Hello,

We build garden machines that a large manufacturer sells under its own name. It now wants a robotic lawn mower with a 200 mm cut, for gardens of up to 1,000 m² inside a buried boundary wire. We need 20,000 a year. Prices are renegotiated every autumn, so the factory cost must start at €240 or less and leave room to fall.

The whole lawn should be cut every two days, working 14 hours a day. Plan on 45 W mean power at 18 V, 70 minutes of work per charge and at most an hour on the dock. Owners set the cutting height from a phone, from 35 mm or lower to 60 mm or higher. The mower must climb 20° on dry grass. The customer's test rig also loads each driven wheel with 3.5 N m.

Sheds and low benches limit it to 700 x 470 x 300 mm. One person lifts it, so 12 kg with its battery is the most we can accept. It lives outdoors and is hosed clean: IP56. It must notice walls and trees on every side, survive a knock at working speed, and take a steady 150 N push on the nose. The stop control must take a 50 N press. Certification is to EN 50636-2-107.

The dock exists. It gives 21.0 V and 4 A through two sprung prongs, 57 mm apart and 87 mm above the ground, which make contact 30 to 35 mm behind the mower's front.

We are a plastics moulder with an assembly line. Our largest press takes a moulding of 700 x 500 mm. The assemblers have screwdrivers and small hand presses, but no plastic welding.

Please send us a proposal.

**Design reasoning**

## What the garden asks

At 12 kg or less the mower weighs little, so slope and grass set the drive. I plan on 10.9 kg, or 107 N. On 20°, with rolling drag taken as a tenth of the weight, it needs 107 x 0.342 + 10 = 47 N. On a 110 mm wheel radius that is 2.6 N m per wheel. The rig's 3.5 N m is harder, so it rates the drive.

At 35 rpm the mower runs at 0.4 m/s and sweeps 0.2 x 0.4 x 3,600 = 290 m² an hour. Paths inside a wire overlap, so I count a third of that.

## Choices that shape the machine

| Question | Chosen | Alternative, and why it loses |
|---|---|---|
| Drive | Two rear wheels steer by their speeds; two casters carry the nose | Four driven wheels: two more 0.8 kg gearmotors, less 0.4 kg of casters, give 12.1 kg |
| Blades | Three swinging blades on a disc | A fixed 200 x 40 x 2 steel bar stores 19 J at 2,800 rpm; one swinging blade brings about 0.7 J to a stone |
| Cutting height | The whole blade motor moves in a sealed cup | A sliding blade shaft needs a seal that slides and also turns at 2,800 rpm |
| Obstacles | The whole shell floats | Switches in the nose miss a tail that swings into a tree |

## Two wheels that pull

The gearmotors lie in line across the rear, with 58 mm between their ends. The battery stands behind them and loads the driven wheels. The centre of mass is an estimated 100 mm ahead of the axle and 130 mm high. Uphill at 20° the rear wheels then carry about 84 N, so the tyres need a friction of 47 / 84 = 0.56. That calls for lugs.

| Motion | Needed | Available |
|---|---|---|
| Wheel | 2.6 N m on the slope, 3.5 on the rig | 3.5 N m rated, 7 peak, through 104:1 |
| Disc | 45 W / 293 rad/s = 0.15 N m, even if cutting took all the mean power | 0.24 N m rated |
| Lift | 44 N before the bellows' force | 80 N rated |

A 6901 bearing carries each wheel shaft. The tyre's middle lies 39.5 mm outside it, so 42 N bends the 12 mm shaft to about 10 MPa. A 10 mm hexagon drives the plastic wheel, with a peak pressure of about 10 MPa at 3.5 N m.

## Cutting grass, not fingers

The blades reach a radius of 100 mm and run at 29 m/s. About 17 N of centrifugal force holds each one out. A lost blade puts the same 17 N of unbalance on the motor's two 608 bearings, which is little for them.

A hood covers the disc. Its fins lie lengthwise at a 10 mm pitch and reach 6 mm below the cut. Grass enters upright through gaps of 7 to 7.6 mm; a 12 mm test finger does not, nor does a child's, at 8.6 mm. A 12 mm pitch would leave 9.6 mm and let the child's finger in. Whether enough grass enters between the closer fins is to be tested.

## Lifting a wet cutter

The cup rides on two 8 mm rods and a Tr8 x 2 screw, which locks itself. An EPDM bellows closes the gap to the tub. The screw stands 18 mm from the rods' line and the cutter's weight hangs 40 mm to the other side. With a guide length of 22 mm and a friction of 0.2, lifting takes 2.6 times the weight: 2.6 x 17 = 44 N. The rated 80 N leaves 80 / 2.6 - 17 = 14 N for the bellows, whose force must be measured.

The left rod is pressed in and leads. The right one stands in a slot, so scatter in the mouldings cannot jam the cup. The cut runs from 30 to 70 mm, with 1 mm left between bushes and structure at each end.

## A shell that feels a tree

Four bought rubber buffers carry the shell. Each shears at about 4 N/mm, so 30 N moves the shell 1.9 mm. Two magnets pass over sensor boards inside the sealed lid. The boards lie at right angles, so a knock from any side shows.

Sockets around the lid's pedestals end the float at 8 mm. At 0.4 m/s the 9.1 kg chassis carries 0.73 J. The buffers can store 0.5 x 16 x 8² = 0.51 J, and the flexible nose takes the rest.

The buffers also carry the chassis when the mower is lifted by its shell. Should their rubber tear, a woven tape beside each one catches it. The buffer's own two screws hold the tape's ends. Its slack bow is 25 mm long and the full float needs 22, so the shell stays free.

The stop key also works through the closed lid, by a magnet. Two springs hold it up with 5.5 N, rising to 7.8 N at the end of its 3 mm stroke.

## Which plastic goes where

At 20,000 a year moulds pay for themselves. The price aim decides the large chassis pieces: PP-GF30 costs less than PA6-GF30 and takes up hardly any water. Nylon is kept for smaller pieces, such as those that hold bearings.

| Pieces | Material | Process |
|---|---|---|
| Shell, bumper, rear cover, top panel | ASA | Injection moulding |
| Band, key face | PC | Injection moulding |
| Tub, lid, hatch, wheels, shield | PP-GF30 | Injection moulding |
| Drive housings, motor cup, lift bridge, blade disc, clamp ring, caster forks | PA6-GF30 | Injection moulding; the housings' bearing seats and the cup's guide bores are finished afterwards |
| Post sockets, lift gear | Acetal | Injection moulding |
| Tyres, bellows | EPDM | Rubber moulding |
| Disc hub | Aluminium 6061-T6 | Turning |
| Blades | Stainless 420 | Stamped, hardened, ground |
| Charging contacts | Phosphor bronze, nickel plated | Stamping |

The shell is drawn straight up in one piece and fits the 700 x 500 mm press at about 590 x 410 mm. The charging ports need slides, so they belong to a separate bumper. Most joints are tapping screws in moulded bosses. Brass inserts go where screws come out for service or carry blades or current. Nothing is welded, but the 13 inserts need a heated tip on the hand press.

## Keeping water out, getting current in

Tub and lid close on a 4 mm sponge cord, squeezed by 30 % under 14 screws. Lip seals guard the wheel and blade shafts.

The pack holds 18 V x 5 Ah = 90 Wh. The controller sends the mower to the dock after 3 Ah, which is 54 Wh, or 72 minutes at 45 W. A 4 Ah pack would manage that only while new; this one still holds 4 Ah when worn to 80 %, and 3 Ah is three quarters of that. Putting back 3 Ah at 4 A takes 45 minutes.

The contacts stand on the chassis, 30 mm behind the bumper's face and 23 mm behind its port tunnels. With 20 mm, a steady 150 N on the nose would press the tunnels against them. The room comes from short tunnels, as the contacts cannot stand further back: the bumper's lip reaches ahead of its face, and they are already 35 mm behind the lip. Their leads enter through a gland.

Slotted guides hold the looms along both tub walls. The blade motor's lead has a loop for the lift. The wire's pick-up coils lie across the nose, away from the motors.

## Building and opening it

The tub takes the casters first, then cutter, main board and lift bridge from above. Bellows, shield and disc follow from below, and the drives from the sides. Each wheel shaft is drawn into its bearing before its lip seal goes in. Next come the battery holder, the nose's sensor board and the charging contacts, then the lid with its console, the wheels and the shell.

The battery goes in last, from below, behind a hatch with four screws. Four screws from below release the shell and its tapes. Each blade hangs on one slotted screw.

## Check against the brief

| Target | Verdict |
|---|---|
| 200 mm cut | Met, 2 x 100 mm blade radius |
| 1,000 m² in two days | To be tested; 14 h x 72/117 x 97 m²/h = 835 m² a day; 500 are needed, which allows up to 2 h on the dock |
| 70 min at 45 W and 18 V | To be tested; 72 min by calculation, with a new pack and with one worn to 80 %. Beyond that wear it will fall below 70; at 7 charges a day, the cells' cycle life must be settled with their maker |
| Charge within 1 h | To be tested; 45 min without taper, as the mower docks after using 3 Ah. Three quarters of a new pack would take 56 min. The charge switch opens only at 0.2 A, so the taper must be worked out; past 1 h, it must open sooner |
| Height 35 to 60 mm | Met, 30 to 70; setting it by phone, over Wi-Fi, is to be tested |
| 20° slope | Torque met; grip to be tested |
| 3.5 N m per wheel | Not shown, with no margin in the continuous rating: the motors' heat in the sealed tub must be worked out, and larger ones chosen if it is too high |
| 700 x 470 x 300 mm | Met, about 600 x 420 x 257 with the shell pushed aside |
| 12 kg | Not shown; 10.9 is planned, and pieces, cables and filled boards must be added up |
| IP56 | To be tested, above all the blade shaft's seal |
| Obstacles on every side, knock at working speed | To be tested |
| 150 N on the nose | To be tested; by estimate 8 mm float + 150 / 12 N/mm = 20.5 mm, against 23 mm to the contacts |
| 50 N on the stop | To be tested at the key's edge; 0.9 MPa in its central tube |
| Dock | Spacing and height met, 57 and 87 mm. Reach open: 34.9 mm behind the lip, of 35 allowed, leaves nothing for scatter, so the lip must come back or you must allow more; contact to be tested |
| EN 50636-2-107 | To be tested, small fingers at the comb too: its gaps are 7.6 mm at most, against a child's 8.6 mm |
| €240 | Not costed; PP-GF30, tapping screws and undriven casters serve it, while the 5 Ah pack costs more than one of 4 Ah. Quotes must settle it before moulds are ordered |

A nose softer than 10 N/mm would touch the charging contacts even so, and my 12 is an estimate that must be measured. Two more points stay open. The cutter cannot yield upward at obstacles; the whole nose must rise with it, and the load on the rods must be worked out. There is no separate handle either, so the buffers carry the chassis when the mower is lifted by its shell, and only the tapes hold it if the rubber tears. Whether their ends stand the jerk is to be tested; if not, the chassis needs a handle.

design.py (build123d, millimetres) builds the pieces and their assembly, and ends with product, the parts list, where each made piece names the folder of its shop programs. Its other words: bodies: what moves as one, the first standing still; joins: how the copies of a body hold; joints: a tree, each at 0 in the pose drawn; stops: copies that meet at the end of a range; couples: gears, screws, belts and cables; rolls: how it runs on the floor; springs: their two ends; cables: drawn only; order: each copy with the way it comes from, and how far; show: about six seconds of the product at work; along: threaded on before the wire is fixed; slings: cloth or cord fast to two bodies; bends: pressed aside as the other moves; yearly: how many are made in a year; spec: the ratings, loads, sizes and flows of such a product; drives: what moves each axis; tools: tool points with their payload. Part 1 of 3:

FILE: design.py
"""Robotic lawn mower, 200 mm cut. x forward, y left, z up; the origin lies on the ground under the rear axle."""
import functools
import math

from build123d import *


# ---- Axes
AXLE_Z = 110
WHEEL_Y = 150  # inner face of a drive wheel
DISC_X = 172
CUT_HEIGHT, CUT_RANGE = 60, (30, 70)
CASTER_X, CASTER_Y, CASTER_TRAIL, CASTER_R, CASTER_DROP = 342, 110, 22, 38, 10
FLOAT = 8  # travel of the shell to every side
NOSE_TRAVEL = 23  # room behind the charging ports, for the float and the give of the nose in a knock
STOP_TRAVEL = 3

# ---- Moulding: draft in degrees; for each tapping screw its pilot, clearance hole and boss
DRAFT, BOSS_DRAFT, RIB_DRAFT = 1.5, 1.0, 0.7
PRESS = 0.04  # interference of a seat
PILOT = {2.2: 1.7, 2.9: 2.3, 3.5: 2.8, 4.2: 3.3, "M4": 5 - PRESS}  # M4: a brass insert, drawn at the root of its knurl
CLEAR = {2.2: 2.7, 2.9: 3.4, 3.5: 4.0, 4.2: 4.8, "M4": 4.5}
BOSS = {2.2: 6.0, 2.9: 6.2, 3.5: 7.5, 4.2: 9.0, "M4": 9.0}

# ---- Shell. The roof's centre line every 50 from x = -200, and its crown: it falls y * y / CROWN to each side
SHELL_WALL, SEAM, LOFT_FLOOR = 3.4, 0.3, 20
SPINE, CROWN = [192, 214, 233, 246, 252, 255, 256, 255, 254, 251, 247, 237, 211, 171], 1120
# Control ribs of the left half, from the tail round to the nose: x on the centre line; the roof's edge (x, y);
# five points down the flank, from the foot of the roof's chamfer to the crease above the skirt or the lip of the arch
DECK = [
    (-118, (-113, 78), (-113, 89, 222), (-111, 118, 222), (-100, 150, 219), (-89, 182, 218), (-86, 202, 212)),
    (-86, (-83, 78), (-83, 89, 232), (-82, 118, 232), (-77, 148, 231), (-71, 182, 232), (-68, 202, 226)),
    (-45, (-45, 80), (-45, 91, 238), (-44, 118, 237), (-41, 148, 243), (-38, 182, 247), (-37, 202, 240)),
    (0, (0, 88), (0, 99, 241), (0, 122, 240), (0, 150, 250), (0, 182, 254), (0, 202, 246)),
    (42, (44, 104), (45, 114, 240), (45, 131, 238), (43, 154, 245), (42, 182, 247), (40, 202, 239)),
    (78, (82, 122), (84, 132, 237), (85, 144, 229), (84, 161, 226), (81, 183, 227), (76, 202, 220)),
    (104, (112, 132), (113, 142, 234), (116, 152, 216), (115, 165, 201), (110, 185, 197), (104, 202, 191)),
    (124, (136, 134), (137, 144, 233), (139, 155, 204), (138, 167, 178), (129, 186, 164), (122, 202, 156)),
    (140, (160, 133), (161, 143, 232), (161, 155, 201), (159, 167, 172), (147, 185, 148), (129, 201, 127)),
    (152, (190, 130), (190, 140, 231), (190, 153, 201), (189, 166, 171), (184, 184, 148), (172, 200, 125)),
    (164, (235, 125), (235, 135, 230), (235, 150, 199), (235, 165, 170), (235, 184, 146), (235, 199, 122)),
    (176, (285, 121), (286, 131, 227), (289, 148, 198), (291, 165, 169), (295, 184, 145), (298, 199, 118)),
    (186, (329, 117), (334, 126, 222), (341, 142, 195), (351, 163, 167), (359, 183, 141), (366, 199, 116)),
    (194, (362, 96), (368, 102, 216), (382, 116, 190), (399, 137, 162), (415, 155, 139), (430, 171, 115)),
    (201, (372, 61), (378, 63, 214), (393, 71, 188), (413, 84, 160), (433, 95, 137), (452, 105, 114)),
    (207, (375, 29), (381, 29, 214), (396, 34, 187), (415, 39, 159), (436, 44, 136), (455, 49, 114)),
    (212, (376, 0), (382, 0, 214), (397, 0, 187), (416, 0, 159), (437, 0, 136), (456, 0, 114)),
]
# Ribs of the tail, upward to the foot of its chamfer: (x, z) on the centre line, then points as above
TAIL = [
    ((-139, 148), (-131, 78, 148), (-129, 89, 148), (-126, 120, 148), (-128, 150, 148), (-134, 182, 148), (-130, 202, 148)),
    ((-134, 180), (-127, 78, 180), (-125, 89, 180), (-121, 120, 180), (-119, 150, 180), (-124, 182, 183), (-120, 202, 179)),
    ((-127, 215), (-122, 78, 212), (-121, 89, 212), (-118, 119, 212), (-107, 150, 209), (-101, 182, 208), (-97, 202, 202)),
]
ARCH_X, ARCH_Z, ARCH_R = -4, 113, 124
SKIRT_FOOT, SKIRT_RISE = (125, 37), 1.7  # rear corner of the skirt, and the slope of its lower edge
NOTCH = [(155, 110, 6), (188, 92, 8)]  # the notch's corners: z, y, radius
# The band's lower edge, on the last control ribs
SILL = [(112, 160, 184), (137, 159, 183), (161, 159, 182), (190, 158, 181), (235, 157, 178), (288, 155, 175), (345, 153, 171), (390, 129, 166), (403, 77, 164), (405, 36, 164), (406, 0, 164)]
BAND_WALL, BAND_END, BAND_POINT, SILL_SLOPE = 2.6, [(134, 232), (186, 181)], 137.5, 0.45
BAND_RELIEF = [(BAND_POINT, 144.6), (187, 158.6)]  # in plan: the shell is relieved inside this line
BAND_BEVEL = 3  # behind the band the shell rises by 1 in so many
BAND_TABS, TAB_REACH = (8.6, 10.7, 14.5), 21  # places among the control ribs
BAND_FIELD = [(173, 76, 5), (210, 66, 5)]  # outlined field on the band's front: z, y, radius
PANEL, PANEL_WALL = [(52, 58, 20), (114, 102, 45), (324, 75, 24)], 2.4  # outlines are left halves: x, y, corner radius
WELL, WELL_Z, WELL_DEPTH = [(67, 50, 14), (114, 85, 18), (257, 63, 15)], 250, 10
PANEL_SCREWS, PANEL_BOSS = [(112, 92), (205, 83), (300, 56)], 10.5
BUMPER_TOP, BUMPER_END, LIP_END, LIP_HIGH, LIP_OUT = 111, [(332, 54), (368, 111)], 282, 13, 3.4
BUMPER_TABS = [(386, 172), (426, 118), (437, 72)]
PORT_Y, PORT_Z, PORT_W, PORT_H, PORT_BACK = 28.5, 87, 38, 19, 449
COVER_FACE = [(50, -126), (100, -138), (150, -141), (190, -132)]  # rear cover's centre line: z, x
COVER_Y, COVER_FRONT, COVER_TABS = 124, -92, [(-110, 30), (-105, 72)]
COVER_FIELDS, COVER_BEVEL = [([(153, 57, 6), (200, 85, 0)], 5), ([(30, 126, 0), (118, 80, 10)], 3)], 30  # sunk fields: outline (z, y), depth; slope of their walls
COVER_TAB_Z = 184
POSTS, POST_EARS, SOCKET_FLOOR = [(-50, 82), (330, 76)], 28, 3
POST_D, POST_H, POST_PLATE, POST_THREAD = 15, 20, 1.5, 6  # rubber-metal buffer, M4 at both ends
STRAP_W, STRAP_T, STRAP_END, STRAP_BOW = 9, 0.8, 5.5, 11.2  # tape beside each buffer: its section, and its reach behind and ahead of the screws
SHELL_MAGNET, MAGNET = (46, 70), (10, 4)  # place, and the size of the magnets that work through the lid
SHELL_GATE, SHELL_GATE_D = (275, 0), 8  # under the top panel, where the sprue is drilled out

# ---- Chassis
TUB, TUB_WALL = [(-88, 120, 35), (380, 134, 55)], 4.0
BAY_Z, DECK_Z, NOSE_Z = 62, 124, 104  # undersides of the drive bay, the cutter deck and the nose
BAY_END, DECK_END = 36, 292
FLANGE_Z, GROOVE_Z, RIM_Z, RIM_OUT, SEAL_OUT, SEAL_CORD = 146.5, 150, 155, 7, 2.2, 4
LID_SCREWS_X, LID_SCREWS_Y, LID_SCREW_OUT = [-45, 50, 140, 230, 315], 45, 9
LID_WALL, LID_Z, HUMP, HUMP_Z = 4.0, 178, [(22, 96, 22), (284, 96, 30)], 230
PEDESTAL_D, PEDESTAL_Z, COLUMN_D, COLUMN_BORE = 24, 188, 15, 10
COLUMN_TOP, SOCKET_Z = PEDESTAL_Z - LID_WALL, PEDESTAL_Z + POST_H + SOCKET_FLOOR
POST_SCREW_Z = COLUMN_TOP - TUB_WALL
GUARD_Y, GUARD_Z, GUARD_END = 118, 66, 278
GLAND_AT, GLAND_THREAD, GLAND_CORE_Y, VENT_AT = (325, 0), 15, 1.5, (-30, 0)
LOOM_X, LOOM_Z, LOOM_SLOTS = (135, 210), 148, [(92, 2.2), (104, 3.7)]  # cable guides: y and width of each slot
BATTERY_X, BATTERY, CELL_PITCH, PAD, PAD_SQUEEZE = -52, (37.2, 93, 69), 18.6, 3, 1
HOLDER_Z, HOLDER_SCREWS = 82, [(0, 60)]
HATCH_TOP, HATCH_FLANGE, HATCH_SCREWS, HATCH_CORD, HATCH_GLAND = 69, 3, [(-12, 58), (12, 58)], 2.5, (2, 3.4)  # the gland's width and height
MAIN_AT, MAIN_SIZE, MAIN_HOLES, PCB = (78, 0, 139), (100, 170), [(-32, 78), (42, 78), (-32, 22), (24, 22)], 1.6
MAIN_PLUGS = {"battery": (-42, 0), "left drive": (-41, 54), "right drive": (-41, -54), "blade": (41, 0), "charge": (42, 40), "lift": (43, -38),
              "nose": (-12, 79), "console": (7, 79), "stop": (25, 79), "shell": (-10, -79), "home": (14, -79), "rain": (27, -79), "thermistor": (-43, -12)}
NOSE_AT, NOSE_SIZE, NOSE_HOLES = (358, 0, 116), (26, 150), [(0, 18), (0, 52)]
NOSE_PLUGS = {"main": (-7, 0), "left caster": (-7, 36), "right caster": (-7, -36)}
HALL_SIZE, HALL_HOLE, HALL_BOSS, HALL_PLUG, HALL_SENSOR = (34, 16), 13.5, 5, (0, -3.5), (2.1, 2.2)
CONTACT_SCREWS, CONTACT_Z, CONTACT_FACE, CONTACT_REACH, CONTACT_T = (356, 34), 99, PORT_BACK - NOSE_TRAVEL, 29, 0.46
CONTACT_X = CONTACT_FACE - CONTACT_REACH
CONTACT_W, CONTACT_TAIL, CONTACT_DROP, CONTACT_BEND, CONTACT_ARM = 30, 8, 23, 1.5, 95
TERMINAL_T, WAVE_WASHER_T = 0.8, 0.5

# ---- Console
CONSOLE, CONSOLE_TOP, CONSOLE_KNEE, CONSOLE_FLARE, CONSOLE_WALL = [(96, 32, 7), (115, 48, 10), (219, 38, 8)], 251, 239, 28, 2.5
CONSOLE_ROOF, CONSOLE_FOOT, BULKHEAD_X, GASKET_T = 247.5, 232, 144.5, 3
KEY_FACE, KEY_FACE_T = [(144, 43, 3), (217, 36, 6)], 1.5
KEYS_X, KEY_PITCH, KEY_SIZE = 158, 22, (16, 19)
DISPLAY_X, DISPLAY = 193, (22, 53)
CONSOLE_BOARD, CONSOLE_BOARD_Z, CONSOLE_SCREWS, BOARD_PROPS = (181, 69, 72), 238, [(175, 31), (209, 31)], [(152, 12), (152, 30)]
CORNER_SCREWS, CONSOLE_BOSS, GASKET_PLAY = [(151, 40)], 7, 0.4  # at the bulkhead, beside keypad and board
STOP, STOP_TOP, STOP_X, STOP_PINS = [(102, 31, 5), (116, 43, 6), (140, 41, 6)], 257, 122, 26
STOP_TUBE_FOOT, STOP_PIN_TOP = 242, 248
RAIN_X, RAIN_Y, RAIN_PAD, RAIN_D = 80, 3.5, 4, 2.5

# ---- Drive wheels; z runs outward from the wheel's inner face
TYRE_R, RIM_R, TREAD_R, TYRE_W = 110, 93, 101.5, 49
TYRE_BORE_R = 91  # stretched by 2 % onto the rim
LUGS, LUG_PHASE, LUG_ROWS = 11, 25, [(45, 0), (32, 0.5), (19, 0.25), (7, 0.75)]  # rows: z, and shift in pitches
WEB_Z, WEB, RING_OUT, RING_IN, RING_SCREW_R = 43, 3.7, 92, 63, 77
HUB_FACE, HUB_CROSS, HUB_BOSS, HUB_ARM, HUB_CATCH = 53, 56, 58, 19, WEB_Z + 3.9  # levels of the hub cover; half the width of an arm; its barbs
SHAFT_D, SHAFT_HEX, HUB_SEAT, HUB_FLOOR = 12, 10, 2, 28
BEARING_SEAT, BEARING_DEPTH, K5 = 24 - PRESS, 8, 0.006  # seat of the 6901, and the oversize of a bearing's journal
DRIVE_CUP, CUP_GAP = 27, 2  # length of the drive housing, and the running gap to the ribs of the wheel
DRIVE_Y, DRIVE_BOLT, GEARBOX_D, GEARBOX_L, GEARBOX_PCD, MOTOR_D, MOTOR_L, DRIVE_RATIO = 131, 25, 45, 54, 38, 42, 48, 104

# ---- Cutter; z runs up from the cutting plane for what rides on the lift, from the ground for rods, screw and bridge
CUT_R, BLADE, BLADE_T, BLADE_R, DISC_R = 100, (35, 18), 0.61, 74, 85
DISC_UNDER, DISC_SEAT, HUB_BOLT_R, HUB_TOP, SET_SCREW_Z = 1.0, 10, 14.5, 25, 20.5
CUP_R, CUP_FLOOR, CUP_TOP, CUP_WALL, MOTOR_SEAT, MOTOR_BOLT_R, SHIELD_BOLT_R = 38, 27, 131, 3, 39, 18, 29.5
CUP_FLANGE = [(-43, 22, 10), (-26, 48, 10), (47, 52, 10), (72, 11, 8)]
RODS, ROD_D, ROD_Z, BUSH_D, BUSH_L, EAR_FOOT = [(40, 40)], 8, (128, 216), 10, 10, 109  # the rods stand close to the screw, so the guide cannot jam
SCREW_X, SCREW_FOOT, LEAD, NUT_Z, NUT_BOLT = 58, 129, 2, 120, 8
ROD_SLOT, SCREW_SEAT, END_FLOAT = 1.2, 11.02, 0.3  # the right rod's play across the mower; slip fit of the 685 bearings
CLAMP_R, CLAMP_SCREWS, DECK_HOLE_R, SOCKET_TOP = 64, 8, 44, 137
BELLOWS_FLANGE, BELLOWS_BEAD = 1.6, 0.5
SHIELD_R, SHIELD_Y, SHIELD_WALL, SHIELD_KNEE, SHIELD_LIP, FIN_PITCH, FIN_FOOT = 130, 112, 2.8, 98, 18, 10, -6
BRIDGE, BRIDGE_Z, LEGS, LEG_FLOOR = [(-44, 85, 12), (14, 85, 25), (103, 40, 16)], 203, [(-25, 72), (68, 42)], 4
MODULE, GEAR_TEETH, PINION_TEETH, GEAR_Z, GEAR_W, PINION_DROP = 1, 36, 18, 212, 6, 2
PINION_X = SCREW_X + MODULE * (GEAR_TEETH + PINION_TEETH) / 2
HOME_AT, HOME_TURN = (-24, 37), 56

# ---- Casters
STEM_D, STEM_FOOT, FORK_TOP, TUBE_TOP, CAP_Z, CAP_TURN = 8, 78, 92, 117, 135, -27
FORK_GAP, FORK_OUT, AXLE_D, CASTER_RIM = 19, 23, 6, 31
FORK_CROWN, FORK_FRONT = 2 * CASTER_R + 7.5, 11
CLIP_Z = TUBE_TOP + 1 + CASTER_DROP
CAP_GAP = 1.6  # for an O-ring of 2


# ================================================================ Shapes that many pieces share
def tan(degrees):
    return math.tan(math.radians(degrees))


def both(spots):
    """Each spot and its mirror image on the right side."""
    return [(x, side * y) for x, y in spots for side in (1, -1)]


def circle_of(radius, count, start=0.0, x=0.0):
    return [(x + radius * math.cos(a), radius * math.sin(a)) for a in (math.radians(start + 360 * k / count) for k in range(count))]


def profile(corners):
    """A face through corners (x, y) or (x, y, radius); a negative radius stands for a chamfer."""
    with BuildSketch() as sketch:
        clockwise = sum(a[0] * b[1] - a[1] * b[0] for a, b in zip(corners, [*corners[1:], corners[0]])) < 0
        Polygon(*[c[:2] for c in (corners[::-1] if clockwise else corners)], align=None)
        for c in corners:
            if len(c) > 2 and c[2]:
                (fillet if c[2] > 0 else chamfer)(sketch.vertices().sort_by_distance((*c[:2], 0))[0], abs(c[2]))
    return sketch.face()


def outline(half, inset=0.0):
    """A face symmetric about the x axis, from the corners of its left half."""
    face = profile([*half, *[(x, -y, r) for x, y, r in reversed(half)]])
    return Face(face.outer_wire().offset_2d(-inset)) if inset else face


def oblong(x, y, length, width, radius):
    return outline([(x - length / 2, width / 2, radius), (x + length / 2, width / 2, radius)]).translate((0, y, 0))


def prism(face, z0, z1, draft=DRAFT):
    """The face at z0, drawn to z1 and narrowing by the draft."""
    with BuildPart() as body:
        extrude(face, abs(z1 - z0), taper=draft)
    solid = body.solid()
    return (solid if (solid.center().Z > 0) == (z1 > z0) else solid.mirror(Plane.XY)).translate((0, 0, z0))


def across(corners, half_width=300):
    """A side view (x, z), drawn through the whole width."""
    return Solid.extrude(Plane.XZ.offset(-half_width) * profile(corners), (0, -2 * half_width, 0))


def lengthwise(face, x0, x1, draft=0.0):
    """A front view with its x upward, drawn from x0 to x1."""
    return prism(face, x0, x1, draft).rotate(Axis((0, 0, 0), (1, 0, 1)), 180).mirror(Plane.XZ)


def turned(*corners):
    """A section (radius, z), revolved about z."""
    with BuildPart() as body:
        revolve(Plane.XZ * profile(corners), Axis.Z)
    return body.solid()


def rod(at, d, z0, z1):
    return Solid.make_cylinder(d / 2, abs(z1 - z0), Plane((*at, min(z0, z1))))


def boss(at, d, root, tip, draft=BOSS_DRAFT):
    """A drafted round, d across at its tip."""
    return Solid.make_cone(d / 2 + abs(tip - root) * tan(draft), d / 2, abs(tip - root), Plane((*at, root), z_dir=(0, 0, tip - root)))


def rib(a, b, root, tip, thick=1.6):
    """A drafted rib from a to b, of that thickness at its tip."""
    length, turn = math.dist(a, b), math.degrees(math.atan2(b[1] - a[1], b[0] - a[0]))
    foot = oblong(length / 2, 0, length, thick + 2 * abs(tip - root) * tan(RIB_DRAFT), 0)
    return Location((*a, 0), turn) * prism(foot, root, tip, RIB_DRAFT)


def gusset(a, b, root, tip, thick=1.6):
    """A rib that grows from nothing at a to its full height at b."""
    length, turn = math.dist(a, b), math.degrees(math.atan2(b[1] - a[1], b[0] - a[0]))
    slope = (tip - root) / length
    return rib(a, b, root, tip, thick) & Location((*a, 0), turn) * across([(-1, root - slope), (length + 1, root - slope), (length + 1, tip + slope)], 10)


def screw_seal_seat(at, face, way):
    """Seat for an O-ring 4 x 1 round a screw, sunk 0.8 into a face that looks up (1) or down (-1)."""
    return rod(at, 6.6, face + way, face - 0.8 * way)


def lead_in(at, d, face, way):
    """A chamfer of 0.6 at the mouth of a bore, in a face that looks up (1) or down (-1)."""
    return boss(at, d - 1.4, face + 0.2 * way, face - 1.3 * way, 45)


def block(x0, x1, y0, y1, z0, z1):
    return Solid.make_box(x1 - x0, y1 - y0, z1 - z0, Plane((x0, y0, z0)))


def hexagon(flats):
    return profile(circle_of(flats / math.sqrt(3), 6))


def round_about(shape, count, start=0.0):
    return [shape.rotate(Axis.Z, start + 360 * k / count) for k in range(count)]


def pair(shape):
    return [shape, shape.mirror(Plane.XZ)]


def curve(points):
    return Edge.make_spline(points, parameters=list(range(len(points)))) if len(points) > 2 else Edge.make_line(*points)


# ================================================================ The skin
def blend(rows, at, last=None):
    """The row at a fractional place on the cubic B-spline that the rows control; last stands behind the last row."""
    k = min(int(at), len(rows) - 2)
    t = at - k
    rows = [[2 * u - v for u, v in zip(rows[0], rows[1])], *rows, last or [2 * u - v for u, v in zip(rows[-1], rows[-2])]]
    weights = ((1 - t) ** 3, 3 * t ** 3 - 6 * t * t + 4, -3 * t ** 3 + 3 * t * t + 3 * t + 1, t ** 3)
    return [sum(w * v for w, v in zip(weights, column)) / 6 for column in zip(*rows[k:k + 4])]


def roof(x, y):
    return blend([[z] for z in SPINE], (x + 200) / 50)[0] - y * y / CROWN


def flank(points):
    return [Vector(blend(points, k / 2)) for k in range(9)]


def round_nose(points, at):
    """A point of a line that runs round the nose and meets its mirror image there."""
    x, y, z = points[-2]
    return Vector(blend(points, at, (x, -y, z)))


def deck_rib(at):
    x0 = blend([[row[0]] for row in DECK], at)[0]
    edge = round_nose([(*row[1], 0) for row in DECK], at)
    plan = [(x0 + (edge.X - x0) * (k / 8) ** (2 if x0 < 0 else 1), edge.Y * k / 8) for k in range(9)]
    return [Vector(x, y, roof(x, y)) for x, y in plan] + flank([tuple(round_nose([row[k] for row in DECK], at)) for k in range(2, 7)])


def tail_rib(at):
    (x0, z0), (x1, y1, z1), *rest = [blend([row[k] for row in TAIL], at) for k in range(7)]
    return [Vector(x0 + (x1 - x0) * (k / 8) ** 2, y1 * k / 8, z0 + (z1 - z0) * (k / 8) ** 2) for k in range(9)] + flank(rest)


def evenly(section, first, last, count):
    """Places between first and last at which the sections lie evenly spaced: a loft through uneven ones bulges."""
    places = [first + (last - first) * k / 200 for k in range(201)]
    fine, run = [section(at) for at in places], [0.0]
    for a, b in zip(fine, fine[1:]):
        run.append(run[-1] + sum((q - p).length for p, q in zip(a, b)))
    goals = [run[-1] * k / count for k in range(1, count)]
    below = [max(i for i, s in enumerate(run) if s <= goal) for goal in goals]
    return [first, *[places[i] + (places[1] - first) * (goal - run[i]) / (run[i + 1] - run[i]) for i, goal in zip(below, goals)], last]


def skirt_foot(at):
    """Where the drafted skirt under a rib meets the floor of the loft."""
    creases = [row[6] for row in DECK]
    top, run = round_nose(creases, at), round_nose(creases, at + 0.01) - round_nose(creases, at - 0.01)
    out = Vector(-run.Y, run.X).normalized() if top.X > 200 else Vector(0, 1)
    foot = top + (out * tan(DRAFT) - Vector(0, 0, 1)) * (top.Z - LOFT_FLOOR)
    return Vector(foot.X, round(foot.Y, 4), foot.Z)


@functools.cache
def ribs(inset=0.0):
    """Five ribs of the tail, then those of the deck: nine points on the roof, nine down the flank, and the skirt's foot."""
    if not inset:
        tail = [[*r, r[-1] + Vector(0, tan(DRAFT), -1) * (r[-1].Z - LOFT_FLOOR)] for r in (tail_rib(k / 2) for k in range(5))]
        return tail + [[*deck_rib(at), skirt_foot(at)] for at in evenly(deck_rib, 0, len(DECK) - 1, 48)]
    net = ribs()

    def moved(i, j):
        cells = [(a, b) for a in (i - 1, i) for b in (j - 1, j) if 0 <= a < len(net) - 1 and 0 <= b < len(net[0]) - 1]
        normals = [(net[a + 1][b + 1] - net[a][b]).cross(net[a][b + 1] - net[a + 1][b]).normalized() for a, b in cells]
        way = sum(normals, Vector())
        way = Vector(way.X, way.Y * (net[i][j].Y > 0.01), way.Z * (net[i][j].Z > LOFT_FLOOR + 0.01)).normalized()
        return net[i][j] - way * (inset * len(normals) / sum(n.dot(way) for n in normals))

    return [[moved(i, j) for j in range(len(net[0]))] for i in range(len(net))]


def rib_wire(points):
    return Wire([curve(part) for part in (points[:9], points[8:10], points[9:18], points[17:]) if len(part) > 1])


@functools.cache
def hull(inset=0.0):
    """The shell's body as one solid, closed on the floor of the loft."""
    net = ribs(inset)
    wires, lowest = [rib_wire(r) for r in net], net[0]
    under = [Vector(p.X, p.Y * lowest[-1].Y / lowest[-2].Y, LOFT_FLOOR) for p in lowest[:-2]] + [lowest[-1]]
    lofts = [[rib_wire(under), rib_wire(lowest[:-1])], wires[:5], wires[4:6], wires[5:]]
    skin = Shell([side for group in lofts for face in Shell.make_loft(group, len(group) == 2).faces() for side in pair(face)])
    rim = Wire([edge for edge in skin.edges() if edge.bounding_box().max.Z < LOFT_FLOOR + 0.01])
    return Solid(Shell([*skin.faces(), Face(rim)]))


@functools.cache
def under_roof(drop):
    """All that lies more than drop under the roof, in the region of the top panel."""
    sections = [Wire([curve([Vector(x, y, roof(x, y) - drop) for y in (-130, 0, 130)]),
                      *Wire.make_polygon([(x, 130, roof(x, 130) - drop), (x, 130, 200), (x, -130, 200), (x, -130, roof(x, 130) - drop)], close=False).edges()])
                for x in range(30, 351, 20)]
    return Solid.make_loft(sections)


def band_line(at):
    """The band's lower and upper edge on a rib."""
    return [round_nose(SILL, at - len(DECK) + len(SILL)), round_nose([row[2] for row in DECK], at) - Vector(0, 0, 1.5)]


def along_band(low=(), high=()):
    """A solid along the band. Its section's corners are (outward, up) from the band's lower edge, then from its upper edge."""
    halves = []
    for at in evenly(band_line, len(DECK) - len(SILL) + 0.3, len(DECK) - 1, 22):
        bottom, top = band_line(at)
        out = Vector(bottom.X - top.X, bottom.Y - top.Y).normalized()
        halves.append([edge + out * a + Vector(0, 0, b) for edge, corners in ((bottom, low), (top, high)) for a, b in corners])
    mirrored = [[Vector(p.X, -p.Y, p.Z) for p in corners] for corners in halves[-2::-1]]
    return Solid.make_loft([Wire.make_polygon(corners) for corners in halves + mirrored])


def ahead_of_band_end(shift=0.0):
    (x0, z0), (x1, z1) = BAND_END
    lean = (x1 - x0) / (z0 - z1)
    return across([(BAND_POINT + shift, z0 + 30), (BAND_POINT + shift, z0 - (BAND_POINT - x0) / lean), (x1 + shift + 50 * lean, z1 - 50), (520, z1 - 50), (520, z0 + 30)])


def beside_band_end(y):
    """On both sides, the upright room between the line of the relief and this y."""
    return pair(prism(profile([*BAND_RELIEF, *[(x, y) for x, _ in BAND_RELIEF[::-1]]]), 170, 240, 0))


def band_bevels(sink=0.0):
    """On both sides, the room outside the bevel that leads from the band's slanted end up to the skin."""
    ends = [Vector(x, y + 1 - sink, BAND_END[0][1] + (x - BAND_END[0][0]) * (BAND_END[1][1] - BAND_END[0][1]) / (BAND_END[1][0] - BAND_END[0][0])) for x, y in BAND_RELIEF]
    run = ends[1] - ends[0]
    section = Wire.make_polygon([ends[0] + (a * BAND_BEVEL, b, 0) for a, b in ((1, -1), (1, 8), (-8, 8))])
    return pair(Solid.extrude(Face(section), run * 1.3))


def band_tabs():
    """For each tab on the band's left half: its hole (x, y), its top face, and the way outward in degrees."""
    tabs = []
    for bottom, top in map(band_line, BAND_TABS):
        out = Vector(bottom.X - top.X, bottom.Y - top.Y).normalized()
        tabs.append((tuple(top - out * TAB_REACH)[:2], top.Z + 0.5, math.degrees(math.atan2(out.Y, out.X))))
    return tabs


@functools.cache
def nose(inset):
    """The skirt round the nose, as a solid from the floor of the loft up to the crease."""
    places = [9.6 + (len(DECK) - 10.6) * k / 16 for k in range(17)]
    rings = []
    for z in (LOFT_FLOOR, 125):
        half = []
        for at in places:
            top, foot = round_nose([row[6] for row in DECK], at), skirt_foot(at)
            out = Vector(foot.X - top.X, foot.Y - top.Y).normalized()
            half.append(foot + Vector(0, 0, z - LOFT_FLOOR) - out * (inset + (z - LOFT_FLOOR) * tan(DRAFT)))
        points = half + [Vector(p.X, -p.Y, p.Z) for p in half[-2::-1]]
        rings.append(Wire([curve(points), Edge.make_line(points[-1], points[0])]))
    return Solid.make_loft(rings, True)


def skirt_z(x):
    return SKIRT_FOOT[1] + (x - SKIRT_FOOT[0]) * tan(SKIRT_RISE)


def bumper_zone(grow=0.0):
    (x0, z0), (x1, z1) = BUMPER_END
    x = x0 - (x1 - x0) / (z1 - z0) * (z0 - 10)
    return across([(x - 1.2 * grow, 10), (x1 - 0.6 * grow, z1 + grow, 14), (520, z1 + grow), (520, 10)])


def notch(grow=0.0):
    """The tail's lower edge with the notch for the rear cover."""
    (z0, y0, r0), (z1, y1, r1) = NOTCH
    return lengthwise(outline([(0, 260, 0), (z0, 260, 0), (z0, y0, r0), (z1, y1, r1)], -grow), -200, -70)


def below_shell(grow=0.0):
    """What the shell's lower edge leaves free: skirt, wheel arches, tail and bumper."""
    x, z = SKIRT_FOOT
    arch = Solid.make_cylinder(ARCH_R + grow, 600, Plane((ARCH_X, -300, ARCH_Z), z_dir=(0, 1, 0)))
    front = (ARCH_X + (ARCH_R + grow) * math.cos(math.radians(4)) - 0.05, ARCH_Z + ARCH_R * math.sin(math.radians(4)))
    skirt = across([(-200, 0), (-200, front[1]), front, (x + grow, z + grow, 5), (520, skirt_z(520) + grow), (520, 0)])
    return [arch, skirt, notch(grow), bumper_zone(SEAM + grow)]


def panel_seat(x, y):
    return roof(x, y) - PANEL_BOSS


def post_screws():
    return both([(x + way * POST_EARS, y) for x, y in POSTS for way in (1, -1)])


def strap_seat(z0, z1):
    """Groove for an end of a shell strap, so that the buffer still stands on the plastic beside it."""
    return block(-STRAP_END - 0.3, PEDESTAL_D / 2 + 1, -STRAP_W / 2 - 0.3, STRAP_W / 2 + 0.3, z0, z1)


def well_funnel(grow):
    return prism(outline(WELL, -8 - grow), WELL_Z + 8, WELL_Z - WELL_DEPTH - (not grow), 45)


# ================================================================ Shell and its trims
def hanging(spots, screw, tip, web=0):
    """Bosses that hang from the shell's wall down to tip, and their pilot holes. Those under the roof have a web that reaches so far to each side."""
    bosses = [boss(at, BOSS[screw], min(tip(*at) + 60, 262), tip(*at), 0.7) for at in spots]
    if web:
        bosses = [shape + rib((x, y - web), (x, y + web), 262, tip(x, y)) for shape, (x, y) in zip(bosses, spots)]
    holes = [rod(at, PILOT[screw], tip(*at) - 1, roof(*at) - 4.2 if web else tip(*at) + 9 * PILOT[screw]) for at in spots]
    return bosses, holes


def within(shapes, body):
    """What lies inside the body of these shapes on the left side, and its mirror image."""
    return [side for solid in (Compound(shapes) & body).solids() for side in pair(solid)]


@functools.cache
def make_shell():
    inner, tabs = hull(SHELL_WALL / 2), {at: z for at, z, _ in band_tabs()}
    fixings = [hanging(tabs, 2.9, lambda *at: tabs[at]), hanging(BUMPER_TABS, 3.5, lambda x, y: BUMPER_TOP - 0.5),
               hanging(COVER_TABS, "M4", lambda x, y: COVER_TAB_Z), hanging([at for at in post_screws() if at[1] > 0], 3.5, lambda x, y: SOCKET_Z, 9)]
    with BuildPart() as shell:
        add(hull())
        add(hull(SHELL_WALL), mode=Mode.SUBTRACT)
        add(below_shell(), mode=Mode.SUBTRACT)
        # Window for the band, with its ledge and the returns at its pointed ends
        ledge = along_band([(SEAM, 3), (20, 3), (20, -3.2 - 20 * SILL_SLOPE), (SEAM, -3.2)]) & ahead_of_band_end(-3.5)
        returns = along_band([(SEAM, 1), (20, 1)], [(20, -12), (4.5, -12)]) & (ahead_of_band_end(-3.6) - ahead_of_band_end(2))
        add([ledge & inner, returns & inner])
        window = along_band([(-8, 8 * SILL_SLOPE), (30, -30 * SILL_SLOPE)], [(40, 0), (-8, 0)])
        add(window & ahead_of_band_end(), mode=Mode.SUBTRACT)
        add([window & room for room in band_bevels()], mode=Mode.SUBTRACT)
        add([window & room for room in beside_band_end(135)], mode=Mode.SUBTRACT)  # lets the band's points in from below
        # Bosses for band, bumper, rear cover, post sockets and the two collision magnets
        add(within([shape for bosses, _ in fixings for shape in bosses] + [boss(SHELL_MAGNET, MAGNET[0] + 3.5, 262, HUMP_Z + 3)], inner))
        # Sunk seat for the top panel, with a cup for each of its screws
        add(prism(outline(PANEL, -3), 205, 262, 0) & under_roof(1.4) - under_roof(PANEL_WALL + 2.9))
        add(prism(outline(PANEL), 205, 262, 0) - under_roof(PANEL_WALL + 0.1), mode=Mode.SUBTRACT)
        add(prism(outline(WELL, -6.5), 205, 262, 0), mode=Mode.SUBTRACT)
        add([boss(at, 12, 262, panel_seat(*at) - 2.5) & under_roof(PANEL_WALL + 0.6) for at in both(PANEL_SCREWS)])
        add([boss(at, 7.4, roof(*at) - 1, panel_seat(*at)) for at in both(PANEL_SCREWS)], mode=Mode.SUBTRACT)
        add([rod(at, CLEAR[2.9], 215, panel_seat(*at) + 1) for at in both(PANEL_SCREWS)] + [rod(SHELL_GATE, SHELL_GATE_D, 215, 262)], mode=Mode.SUBTRACT)
        pocket = boss(SHELL_MAGNET, MAGNET[0] + 0.12, HUMP_Z, HUMP_Z + 3 + MAGNET[1]) + boss(SHELL_MAGNET, MAGNET[0] - 1.5, HUMP_Z, roof(*SHELL_MAGNET) - 4)
        add(within([shape for _, holes in fixings for shape in holes], hull(2.0)) + pair(pocket), mode=Mode.SUBTRACT)
    return shell.part


@functools.cache
def make_band():
    with BuildPart() as band:
        add(along_band([(-BAND_WALL * 1.1, -2.5), (0.05, -2.5), (0, 0)], [(-0.3, -SEAM), (-9, -SEAM), (-9.1, -3), (1 - BAND_WALL * 1.1, -3)]) & ahead_of_band_end(1.5 * SEAM))
        field = lengthwise(outline(BAND_FIELD), 360, 420)
        add(field & along_band([(-0.25, 0), (5, 0)], [(5, 0), (-0.55, -SEAM)]), mode=Mode.SUBTRACT)
        # Screw tabs on the inner flange
        tab = prism(oblong(4.5, 0, 19, 12, 3), -3, 0) - rod((0, 0), CLEAR[2.9], -4, 1)
        add([side for at, z, turn in band_tabs() for side in pair(Location((*at, z), turn) * tab)])
    return band.part


@functools.cache
def make_top_panel():
    with BuildPart() as panel:
        add(prism(outline(PANEL, SEAM), 205, 262, 0) & under_roof(0) - under_roof(PANEL_WALL))
        add(well_funnel(PANEL_WALL * 1.4) & under_roof(PANEL_WALL / 2))
        add([boss(at, BOSS[2.9], roof(*at) - 1.5, panel_seat(*at)) for at in both(PANEL_SCREWS)])
        add([well_funnel(0), prism(outline(WELL, WELL_DEPTH - 1), 230, 262, 0)], mode=Mode.SUBTRACT)
        add([rod(at, PILOT[2.9], 220, roof(*at) - 2) for at in both(PANEL_SCREWS)], mode=Mode.SUBTRACT)
    return panel.part


def lip_zone(low, high, start):
    return across([(start, skirt_z(start) + low), (start + 7, skirt_z(start + 7) + high, 8), (520, skirt_z(520) + high), (520, skirt_z(520) + low)])


@functools.cache
def make_bumper():
    with BuildPart() as bumper:
        add((nose(0) - nose(SHELL_WALL)) & bumper_zone())
        add(across([(200, 0), (200, skirt_z(200) + 9), (520, skirt_z(520) + 9), (520, 0)]), mode=Mode.SUBTRACT)
        # The lip runs on behind the wall, over the shell's skirt
        add((nose(-LIP_OUT) - nose(-SEAM)) & lip_zone(-1, LIP_HIGH, LIP_END))
        add((nose(-1.5) - nose(1.5)) & lip_zone(9.5, LIP_HIGH - 0.3, BUMPER_END[0][0] + 2))
        # A sunk field round each corner
        (x0, z0), (x1, z1) = BUMPER_END
        field = across([(x0 + 15, skirt_z(x0) + LIP_HIGH + 2), (x1 + 7, z1 - 9, 5), (520, z1 - 9), (520, skirt_z(520) + LIP_HIGH + 1.5)])
        add(pair((field & lengthwise(profile([(40, -52), (110, -72), (110, -260), (40, -260)]), 300, 520)) - nose(1.0)), mode=Mode.SUBTRACT)
        # Charging ports: a bevelled mouth and a short tunnel
        for y in (PORT_Y, -PORT_Y):
            add(lengthwise(oblong(PORT_Z, y, PORT_H + 5.6, PORT_W + 5.6, 7.5), 458, PORT_BACK, DRAFT) & nose(1.5))
            add(lengthwise(oblong(PORT_Z, y, PORT_H + 19.4, PORT_W + 19.4, 14), 458, 450, 45) & nose(1.4))
        for y in (PORT_Y, -PORT_Y):
            add(lengthwise(oblong(PORT_Z, y, PORT_H + 1, PORT_W + 1, 5.2), 462, PORT_BACK - 1, DRAFT), mode=Mode.SUBTRACT)
            add(lengthwise(oblong(PORT_Z, y, PORT_H + 15, PORT_W + 15, 12), 459, 451, 45), mode=Mode.SUBTRACT)
        # Screw tabs, each between two gussets
        tab = prism(oblong(15, 0, 44, 15, 4), BUMPER_TOP - 3.5, BUMPER_TOP - 0.5).fuse(*[gusset((-4, y), (36, y), BUMPER_TOP - 2.5, BUMPER_TOP - 47) for y in (5.4, -5.4)])
        add([side for x, y in BUMPER_TABS for side in pair(Location((x, y, 0), 90 * (y > 150)) * tab & nose(1.5))])
        add([rod(at, CLEAR[3.5], 100, 120) for at in both(BUMPER_TABS)], mode=Mode.SUBTRACT)
    return bumper.part


@functools.cache
def cover_body(inset):
    """The rear cover's body: bowed like the tail, with round corners that turn forward."""
    sections = []
    for k in range(7):
        z, x = blend(COVER_FACE, k / 2)
        half = [(x + inset, 0), (x + inset + 1.9, 40), (x + inset * 1.02 + 7.6, 80), (x + inset * 0.92 + 13.5, 103 - inset * 0.45),
                ((x + 13 + COVER_FRONT) / 2 + inset * 0.6, COVER_Y - 6 - inset * 0.85), (COVER_FRONT + 8, COVER_Y + 1 - inset * 1.03)]
        points = [Vector(a, -b, z) for a, b in half[:0:-1]] + [Vector(a, b, z) for a, b in half]
        sections.append(Wire([Edge.make_spline(points), Edge.make_line(points[-1], points[0])]))
    return Solid.make_loft(sections)


def cover_zone(grow=0.0):
    """The rear cover's outline seen from behind; every edge has draft."""
    (z0, y0, _), (z1, y1, _) = NOTCH
    edge = outline([(53, 84, 8), (60, 94, 8), (62, 140, 0), (z0, 140, 0), (z0, y0, 5), (z1, y1, 9)], 0.6 - grow)
    return lengthwise(edge, -150, COVER_FRONT - grow, 0.7)


def cover_field(corners, grow=0.0):
    """A sunk field of the rear cover, drawn forward with bevelled walls; its outline holds at the cover's rearmost point."""
    (z0, y0, r0), (z1, y1, r1) = corners
    rings = []
    for x in (-150, -105):
        inset = (x - min(x for _, x in COVER_FACE)) * tan(COVER_BEVEL) - grow
        rings.append((Plane((x, 0, 0), (0, 0, 1), (1, 0, 0)) * outline([(z0 + inset * bool(r0), y0 - inset, r0), (z1 - inset * bool(r1), y1 - inset, r1)])).outer_wire())
    return Solid.make_loft(rings, True)


@functools.cache
def make_rear_cover():
    with BuildPart() as cover:
        add(cover_body(0) - cover_body(SHELL_WALL))
        for x, y in both(COVER_TABS):  # slotted tabs
            tab = lengthwise(oblong(COVER_TAB_Z - 1.6, y, 3.6, 16, 0), x - 28, x + 5, 0.6) & cover_body(1.6)
            add(tab - prism(oblong(x + 7.5, y, 20, CLEAR["M4"], 2.2), 170, 190, 0))
        for field, depth in COVER_FIELDS:
            add(cover_field(field, 3.8) & cover_body(1.4) - cover_body(depth + SHELL_WALL - 0.2))
            add(cover_field(field) - cover_body(depth), mode=Mode.SUBTRACT)
        # Two ribs meet the tub when a knock bends the cover past the shell's float
        add([lengthwise(oblong(83, y, 34, 3, 0), -140, TUB[0][0] - FLOAT - 2.5, RIB_DRAFT) & cover_body(COVER_FIELDS[1][1] + 1.6) for y in (65, -65)])
        add(cover_zone(), mode=Mode.INTERSECT)
    return cover.part


@functools.cache
def make_post_socket():
    """Screwed on top of a post. Its bell stands round the lid's pedestal and ends the shell's float to every side."""
    mouth, bell = LID_Z + 3 - SOCKET_Z, PEDESTAL_D + 2 * FLOAT
    with BuildPart() as socket:
        add(prism(oblong(0, 0, 2 * POST_EARS + 10, 18, 4), 0, -4))
        add(boss((0, 0), bell + 5, 0, mouth, 0.8))
        add(boss((0, 0), bell - 0.3, mouth, -SOCKET_FLOOR, 0.6), mode=Mode.SUBTRACT)
        add(strap_seat(-SOCKET_FLOOR - 1, STRAP_T - SOCKET_FLOOR), mode=Mode.SUBTRACT)
        Hole(CLEAR["M4"] / 2)
        with Locations((POST_EARS, 0), (-POST_EARS, 0)):
            Hole(CLEAR[3.5] / 2)
    return socket.part


@functools.cache
def make_shell_post():
    """The rubber of a buffer, bonded to a plate at each end; it shears by about 4 N a mm. z = 0 lies on the lid's pedestal."""
    with BuildPart() as post:
        add(rod((0, 0), POST_D, POST_PLATE, POST_H - POST_PLATE))
        add([make_post_plate(), Location((0, 0, POST_H), (180, 0, 0)) * make_post_plate(), *[rod((0, 0), 4, z, z + POST_THREAD) for z in (0, POST_H - POST_THREAD)]], mode=Mode.SUBTRACT)
    return post.part


@functools.cache
def make_post_plate():
    """A buffer's end plate with its blind nut."""
    with BuildPart() as plate:
        add(turned((2, 0), (POST_D / 2, 0), (POST_D / 2, POST_PLATE), (3.2, POST_PLATE), (3.2, POST_THREAD + 0.5), (0, POST_THREAD + 0.5), (0, POST_THREAD), (2, POST_THREAD)))
    return plate.part

@functools.cache
def make_shell_strap():
    """Woven tape in a slack bow beside a buffer, with its eyes on the buffer's two screws; it catches the chassis if the rubber tears.
    Heat-set, it keeps its lower eye in place while the shell comes down. z = 0 lies on the lid's pedestal."""
    back, bow, t, r = -STRAP_END, STRAP_BOW, STRAP_T, 2
    side = [(back, -t), (bow, -t, r + t), (bow, POST_H + t, r + t), (back, POST_H + t), (back, POST_H), (bow - t, POST_H, r), (bow - t, 0, r), (back, 0)]
    with BuildPart() as strap:
        add(across(side, STRAP_W / 2))
        add(rod((0, 0), CLEAR["M4"], -2, POST_H + 2), mode=Mode.SUBTRACT)
    return strap.part


# ================================================================ Drive wheel
@functools.cache
def make_wheel():
    under, socket = WEB_Z - WEB, HUB_FLOOR - 3.5
    with BuildPart() as wheel:
        add(turned((0, HUB_SEAT), (8.7, HUB_SEAT), (9, socket - 1), (11, socket + 1), (11.3, under, -1.2), (RIM_R - 3.8, under, -1.6), (RIM_R - 3.1, 0), (RIM_R + 3.5, 0),
                   (RIM_R + 3.4, 2), (RIM_R + 0.5, 2), (RIM_R, WEB_Z, -2), (8.2, WEB_Z, -0.8), (7.9, HUB_FLOOR), (0, HUB_FLOOR)))
        add(round_about(rib((7.5, 0), (RIM_R - 1.5, 0), under + 1, DRIVE_Y + DRIVE_CUP + CUP_GAP - WHEEL_Y, 2.0) - rod((0, 0), 19, HUB_FLOOR - 1, 50), 12, 15))
        add(round_about(rib((RIM_R - 1, 0), (RIM_R + 2.2, 0), 1, WEB_Z - 4, 3), 12))  # keys for the tyre
        add([prism(hexagon(SHAFT_HEX + 0.1), 0, socket, 0), turned((0, HUB_SEAT), (6.2, HUB_SEAT), (5, HUB_SEAT + 1.2), (0, HUB_SEAT + 1.2))], mode=Mode.SUBTRACT)
        add([rod((0, 0), 5.5, 0, 50)] + [rod(at, CLEAR[2.9], 30, 50) for at in circle_of(RING_SCREW_R, 6)], mode=Mode.SUBTRACT)
    return wheel.part


def lug_turn(shift):
    return LUG_PHASE + shift * 360 / LUGS


@functools.cache
def make_tyre():
    lug = profile([(TREAD_R - 2, -6.8), (TYRE_R - 0.05, -2.8, 0.8), (TYRE_R - 0.05, 2.8, 0.8), (TREAD_R - 2, 6.8)])
    with BuildPart() as tyre:
        add(turned((TYRE_BORE_R + 0.5, 2), (TREAD_R, 2), (TREAD_R, TYRE_W, -0.5), (RING_OUT + SEAM, TYRE_W), (RING_OUT + SEAM, WEB_Z + 3), (RIM_R - 7, WEB_Z + 3), (RIM_R - 7, WEB_Z), (TYRE_BORE_R, WEB_Z, -2)))
        add([shape for z, shift in LUG_ROWS for shape in round_about(prism(lug, z - 4, z + 3.2, 0), LUGS, lug_turn(shift))])
        add(round_about(rib((TYRE_BORE_R - 1, 0), (RIM_R + 2.2, 0), 1, WEB_Z - 4, 3), 12), mode=Mode.SUBTRACT)
    return tyre.part


@functools.cache
def make_wheel_ring():
    foot = WEB_Z + 3
    with BuildPart() as ring:
        add(turned((RING_OUT, foot), (RING_OUT - 0.1, 49.8, 1), (88.5, 52.2, 6), (77, 53.2, 60), (65.5, 52.4, 3), (RING_IN + 0.1, 50.6, 1), (RING_IN, foot + 1),
                   (RING_IN + 2.2, foot + 1), (RING_IN + 2.4, 49.9, -0.5), (77, 50.7), (87.6, 49.9), (RING_OUT - 2.3, 48.6), (RING_OUT - 2.2, foot)))
        add([boss(at, BOSS[2.9], 51.5, WEB_Z) for at in circle_of(RING_SCREW_R, 6)])
        add([rod(at, PILOT[2.9], WEB_Z, 51) for at in circle_of(RING_SCREW_R, 6)], mode=Mode.SUBTRACT)
    return ring.part


def hub_body(inset):
    """The hub cover's face as a solid: a round boss in a ring groove, and a raised cross whose bevelled arms slope down into the groove."""
    face, cross, top, floor, a, b = HUB_FACE - inset, HUB_CROSS - inset, HUB_BOSS - inset, HUB_FACE - 4.5 - inset, 0.7 * inset, 0.3 * inset
    edge, foot = RING_IN - SEAM - a, WEB_Z - bool(inset)
    skirt = [(edge + 0.1, foot)] if inset else [(edge - 0.1, foot), (edge, HUB_CATCH)]
    dish = turned((0, foot), *skirt, (edge - 0.1, face - 0.6), (edge - 0.7, face), (35 + b, face, 2), (29 + b, floor), (27.5 - a, floor), (23 - a, top, 0.6), (0, top))
    slopes = turned((22, floor - 0.5), (edge - 0.8, floor - 0.5), (edge - 0.8, face - 0.2), (edge - 3.8, cross, 1), (38 + b, cross, 2), (22, cross - 7.2 - 0.45 * b))
    sections = [Wire.make_polygon([(x, side * (half + out), z - out) for side, out in ((-1, 9), (-1, -0.5), (1, -0.5), (1, 9))])
                for x, half, z in ((21, HUB_ARM - 5.5 - 0.4 * inset, cross - 5.5), (33, HUB_ARM - 0.4 * inset, cross), (RING_IN, HUB_ARM - 0.4 * inset, cross))]
    return dish + round_about(Solid.make_loft(sections, True) & slopes, 4)


@functools.cache
def make_hub_cover():
    edge, catch = RING_IN - SEAM, HUB_CATCH
    with BuildPart() as cover:
        add(hub_body(0))
        add(hub_body(2.4), mode=Mode.SUBTRACT)
        # Six barbs snap under the ring
        barb = Solid.revolve(Plane.XZ * profile([(edge - 0.5, WEB_Z + 0.3), (edge + 0.1, WEB_Z + 0.3), (RING_IN + 0.5, catch - 0.6), (RING_IN + 0.5, catch), (edge - 0.5, catch)]), 10, Axis.Z)
        add(round_about(barb, 6, 0))
    return cover.part


# ================================================================ Console
def console_body(inset, top):
    flare = (CONSOLE_TOP - CONSOLE_KNEE) * tan(CONSOLE_FLARE)
    foot = CONSOLE_FOOT - bool(inset)
    return prism(outline(CONSOLE, inset - flare - (CONSOLE_KNEE - foot) * tan(2)), foot, CONSOLE_KNEE, 2) + prism(outline(CONSOLE, inset - flare), CONSOLE_KNEE, top, CONSOLE_FLARE)


def key_places():
    return [(KEYS_X, k * KEY_PITCH) for k in (-1, 0, 1)]


@functools.cache
def make_console_housing():
    board_top, screws = CONSOLE_BOARD_Z + PCB, both(CONSOLE_SCREWS + CORNER_SCREWS)
    with BuildPart() as housing:
        add(console_body(0, CONSOLE_TOP))
        fillet(housing.edges().group_by(Axis.Z)[-1], 1)
        add(console_body(CONSOLE_WALL * 1.1, CONSOLE_ROOF), mode=Mode.SUBTRACT)
        add(rib((BULKHEAD_X, -60), (BULKHEAD_X, 60), CONSOLE_ROOF + 0.5, CONSOLE_FOOT, 2) & console_body(1.4, CONSOLE_TOP - 1))
        add([boss(at, BOSS[2.9], CONSOLE_ROOF + 0.5, board_top) for at in screws])
        add([boss(at, PILOT[2.9] - 0.1, board_top, CONSOLE_ROOF + 0.2, 0.6) for at in screws], mode=Mode.SUBTRACT)
        add(prism(outline(KEY_FACE, -0.15), CONSOLE_TOP - KEY_FACE_T - 0.1, 260, 0), mode=Mode.SUBTRACT)
        windows = [outline(STOP, -0.4), oblong(DISPLAY_X, 0, *DISPLAY, 1)] + [oblong(*at, KEY_SIZE[0] + 1, KEY_SIZE[1] + 1, 3) for at in key_places()]
        add([prism(face, CONSOLE_TOP + 0.1, CONSOLE_ROOF - 0.1, 1) for face in windows], mode=Mode.SUBTRACT)
    return housing.part


@functools.cache
def make_key_face():
    with BuildPart() as face:
        add(prism(outline(KEY_FACE), CONSOLE_TOP - KEY_FACE_T, CONSOLE_TOP))
        add([prism(oblong(*at, KEY_SIZE[0] + 1, KEY_SIZE[1] + 1, 3), CONSOLE_TOP + 0.1, CONSOLE_ROOF) for at in key_places()], mode=Mode.SUBTRACT)
        add(prism(oblong(DISPLAY_X, 0, *DISPLAY, 1), CONSOLE_TOP + 0.1, CONSOLE_TOP - 0.25, 20), mode=Mode.SUBTRACT)
    return face.part


@functools.cache
def make_keypad():
    """Three keys on a thin mat, each with a pip over its switch. The rim is drawn free: roof and console board squeeze it by a ninth."""
    board_top, rim = CONSOLE_BOARD_Z + PCB, oblong(KEYS_X, 0, 23, 3 * KEY_PITCH + 5, 3)
    hollow = Face(rim.outer_wire().offset_2d(-2.1))
    with BuildPart() as pad:
        add([prism(rim, CONSOLE_ROOF, z) for z in (board_top - 0.5, CONSOLE_ROOF + 0.5)])
        add([prism(hollow, board_top - 0.5, CONSOLE_ROOF - 0.5, RIB_DRAFT), prism(hollow, CONSOLE_ROOF + 0.6, CONSOLE_ROOF)], mode=Mode.SUBTRACT)
        add([prism(oblong(*at, *KEY_SIZE, 2.5), CONSOLE_ROOF, CONSOLE_TOP + 0.6, 3) for at in key_places()])
        fillet(pad.edges().group_by(Axis.Z)[-1], 0.6)
        add([boss(at, 3.5, CONSOLE_ROOF - 0.2, board_top + 5.4) for at in key_places()])
    return pad.part


@functools.cache
def make_console_gasket():
    """Closed-cell foam that seals the dry part of the console on the lid; drawn free, it is squeezed by a third. The lid's four outer bosses locate it."""
    (x0, y0, _), (x1, y1, r) = CONSOLE[1:]
    y = y0 + (y1 - y0) * (BULKHEAD_X - x0) / (x1 - x0)
    half = [(BULKHEAD_X - 2.5, y, 1), (x1, y1, r)]
    with BuildPart() as gasket:
        extrude(outline(half, -7.8), GASKET_T)
        split(bisect_by=Plane.YZ.offset(half[0][0]))
        extrude(outline([(*at, 0) for at in (*CORNER_SCREWS, CONSOLE_SCREWS[-1])], -CONSOLE_BOSS / 2 - GASKET_PLAY), GASKET_T, mode=Mode.SUBTRACT)
    return gasket.part


@functools.cache
def make_stop_key():
    inside, low = STOP_TOP - 2.4, HUMP_Z + STOP_TRAVEL
    with BuildPart() as key:
        add(prism(outline(STOP), CONSOLE_ROOF - 2, STOP_TOP))
        chamfer(key.edges().group_by(Axis.Z)[-1], 2)
        add(prism(outline(STOP, -1.5), CONSOLE_ROOF - 2, CONSOLE_ROOF))  # holds it under the housing's roof
        add(prism(outline(STOP, 2.2), CONSOLE_ROOF - 2, inside), mode=Mode.SUBTRACT)
        add(prism(outline([(106, 20, 1), (110, 25, 1), (116, 25, 1)]), STOP_TOP + 0.1, STOP_TOP - 0.6, 30), mode=Mode.SUBTRACT)
        # The guide tubes in the springs are flared: struck at an edge, the key rocks on its far flange and cannot wedge. The magnet's tube ends the stroke on the lid
        add([boss(at, 7.8, inside + 1, STOP_TUBE_FOOT, 0.6) for at in both([(STOP_X, STOP_PINS)])] + [boss((STOP_X, 0), MAGNET[0] + 3.2, inside + 1, low)])
        add([boss(at, 3.7, STOP_TUBE_FOOT - 1, inside, 4) for at in both([(STOP_X, STOP_PINS)])], mode=Mode.SUBTRACT)
        add([boss((STOP_X, 0), MAGNET[0] + 0.12, low, low + MAGNET[1] + 0.2), boss((STOP_X, 0), MAGNET[0] - 1.5, low, inside)], mode=Mode.SUBTRACT)
    return key.part


STOP_SPRING = dict(wire=0.7, outer=10, active_coils=7, free_length=32, fitted_length=STOP_TOP - 2.4 - HUMP_Z)


@functools.cache
def make_stop_spring():
    with BuildPart() as spring:
        Cylinder(STOP_SPRING["outer"] / 2, STOP_SPRING["fitted_length"], align=(Align.CENTER, Align.CENTER, Align.MIN))
        Hole(STOP_SPRING["outer"] / 2 - STOP_SPRING["wire"])
    return spring.part


RAIN_PIN = [(0, -9), (RAIN_D / 2 - 0.2, -9), (RAIN_D / 2, -8.7), (RAIN_D / 2, 0), (2.3, 0), (2.3, 0.7), (1.8, 1.2), (0, 1.2)]


@functools.cache
def make_rain_pin():
    with BuildPart() as pin:
        add(turned(*RAIN_PIN))
    return pin.part


# ================================================================ Chassis
def tub_half_width(x):
    (x0, y0, _), (x1, y1, _) = TUB
    return y0 + (y1 - y0) * (x - x0) / (x1 - x0)


def lid_screws():
    ends = [(TUB[0][0] - LID_SCREW_OUT, LID_SCREWS_Y), (TUB[1][0] + LID_SCREW_OUT, LID_SCREWS_Y)]
    return both([(x, tub_half_width(x) + LID_SCREW_OUT) for x in LID_SCREWS_X] + ends)


def at_lid_screws(shape):
    """A copy on each lid screw, with its x toward the tub."""
    turns = [0 if x < TUB[0][0] else 180 if x > TUB[1][0] else math.copysign(90, -y) for x, y in lid_screws()]
    return [Location((*at, 0), turn) * shape for at, turn in zip(lid_screws(), turns)]


def battery_way(grow, x=0.0):
    """The opening through which the battery goes in from below."""
    return oblong(x, 0, BATTERY[0] + 1 + 2 * grow, BATTERY[1] + 1 + 2 * grow, 9 + grow)


def post_columns():
    """Each post, and the underside of the floor on which its column stands."""
    return [(at, BAY_Z if at[0] < BAY_END else NOSE_Z) for at in both(POSTS)]


def flange_screws(radius, x=0.0):
    """The screws round a flange of the bellows."""
    return circle_of(radius, CLAMP_SCREWS, 180 / CLAMP_SCREWS, x)


def shifted(origin, spots):
    return [(origin[0] + x, origin[1] + y) for x, y in spots]


def cap_place(side):
    return Location((CASTER_X, side * CASTER_Y, CAP_Z), side * CAP_TURN)


def hall_holes(place):
    return [tuple((place * Pos(way * HALL_HOLE, 0)).position)[:2] for way in (1, -1)]


def drive_bolts():
    return [(a * DRIVE_BOLT, b * DRIVE_BOLT) for a in (1, -1) for b in (1, -1)]


def axle_place(side, y):
    """On the axle at y, with z pointing outward."""
    return Location((0, side * y, AXLE_Z), (-90 * side, 0, 0))


@functools.cache
def tub_body(inset, top=FLANGE_Z):
    """Three levels: the drive bay, the deck over the cutter, and the nose."""
    steps = [(BAY_END - inset, 50), (BAY_END + 3 - inset, DECK_Z + inset, 5 + inset), (DECK_END + inset, DECK_Z + inset, 5 + inset),
             (DECK_END + 1 + inset, NOSE_Z + inset, 7 - inset), (420, NOSE_Z + inset), (420, 50)]
    with BuildPart() as body:
        add(prism(outline(TUB, inset - (top - FLANGE_Z) * tan(DRAFT)), top, BAY_Z + inset))
        fillet(body.edges().group_by(Axis.Z)[0], 8 - inset)
        add(across(steps), mode=Mode.SUBTRACT)
    return body.solid()


def groove_ring(out, half_width, root, tip):
    """A drafted ring along the tub's rim, out from its wall."""
    return prism(outline(TUB, -out - half_width), root, tip) - prism(outline(TUB, half_width - out - abs(tip - root) * tan(DRAFT)), tip, root)
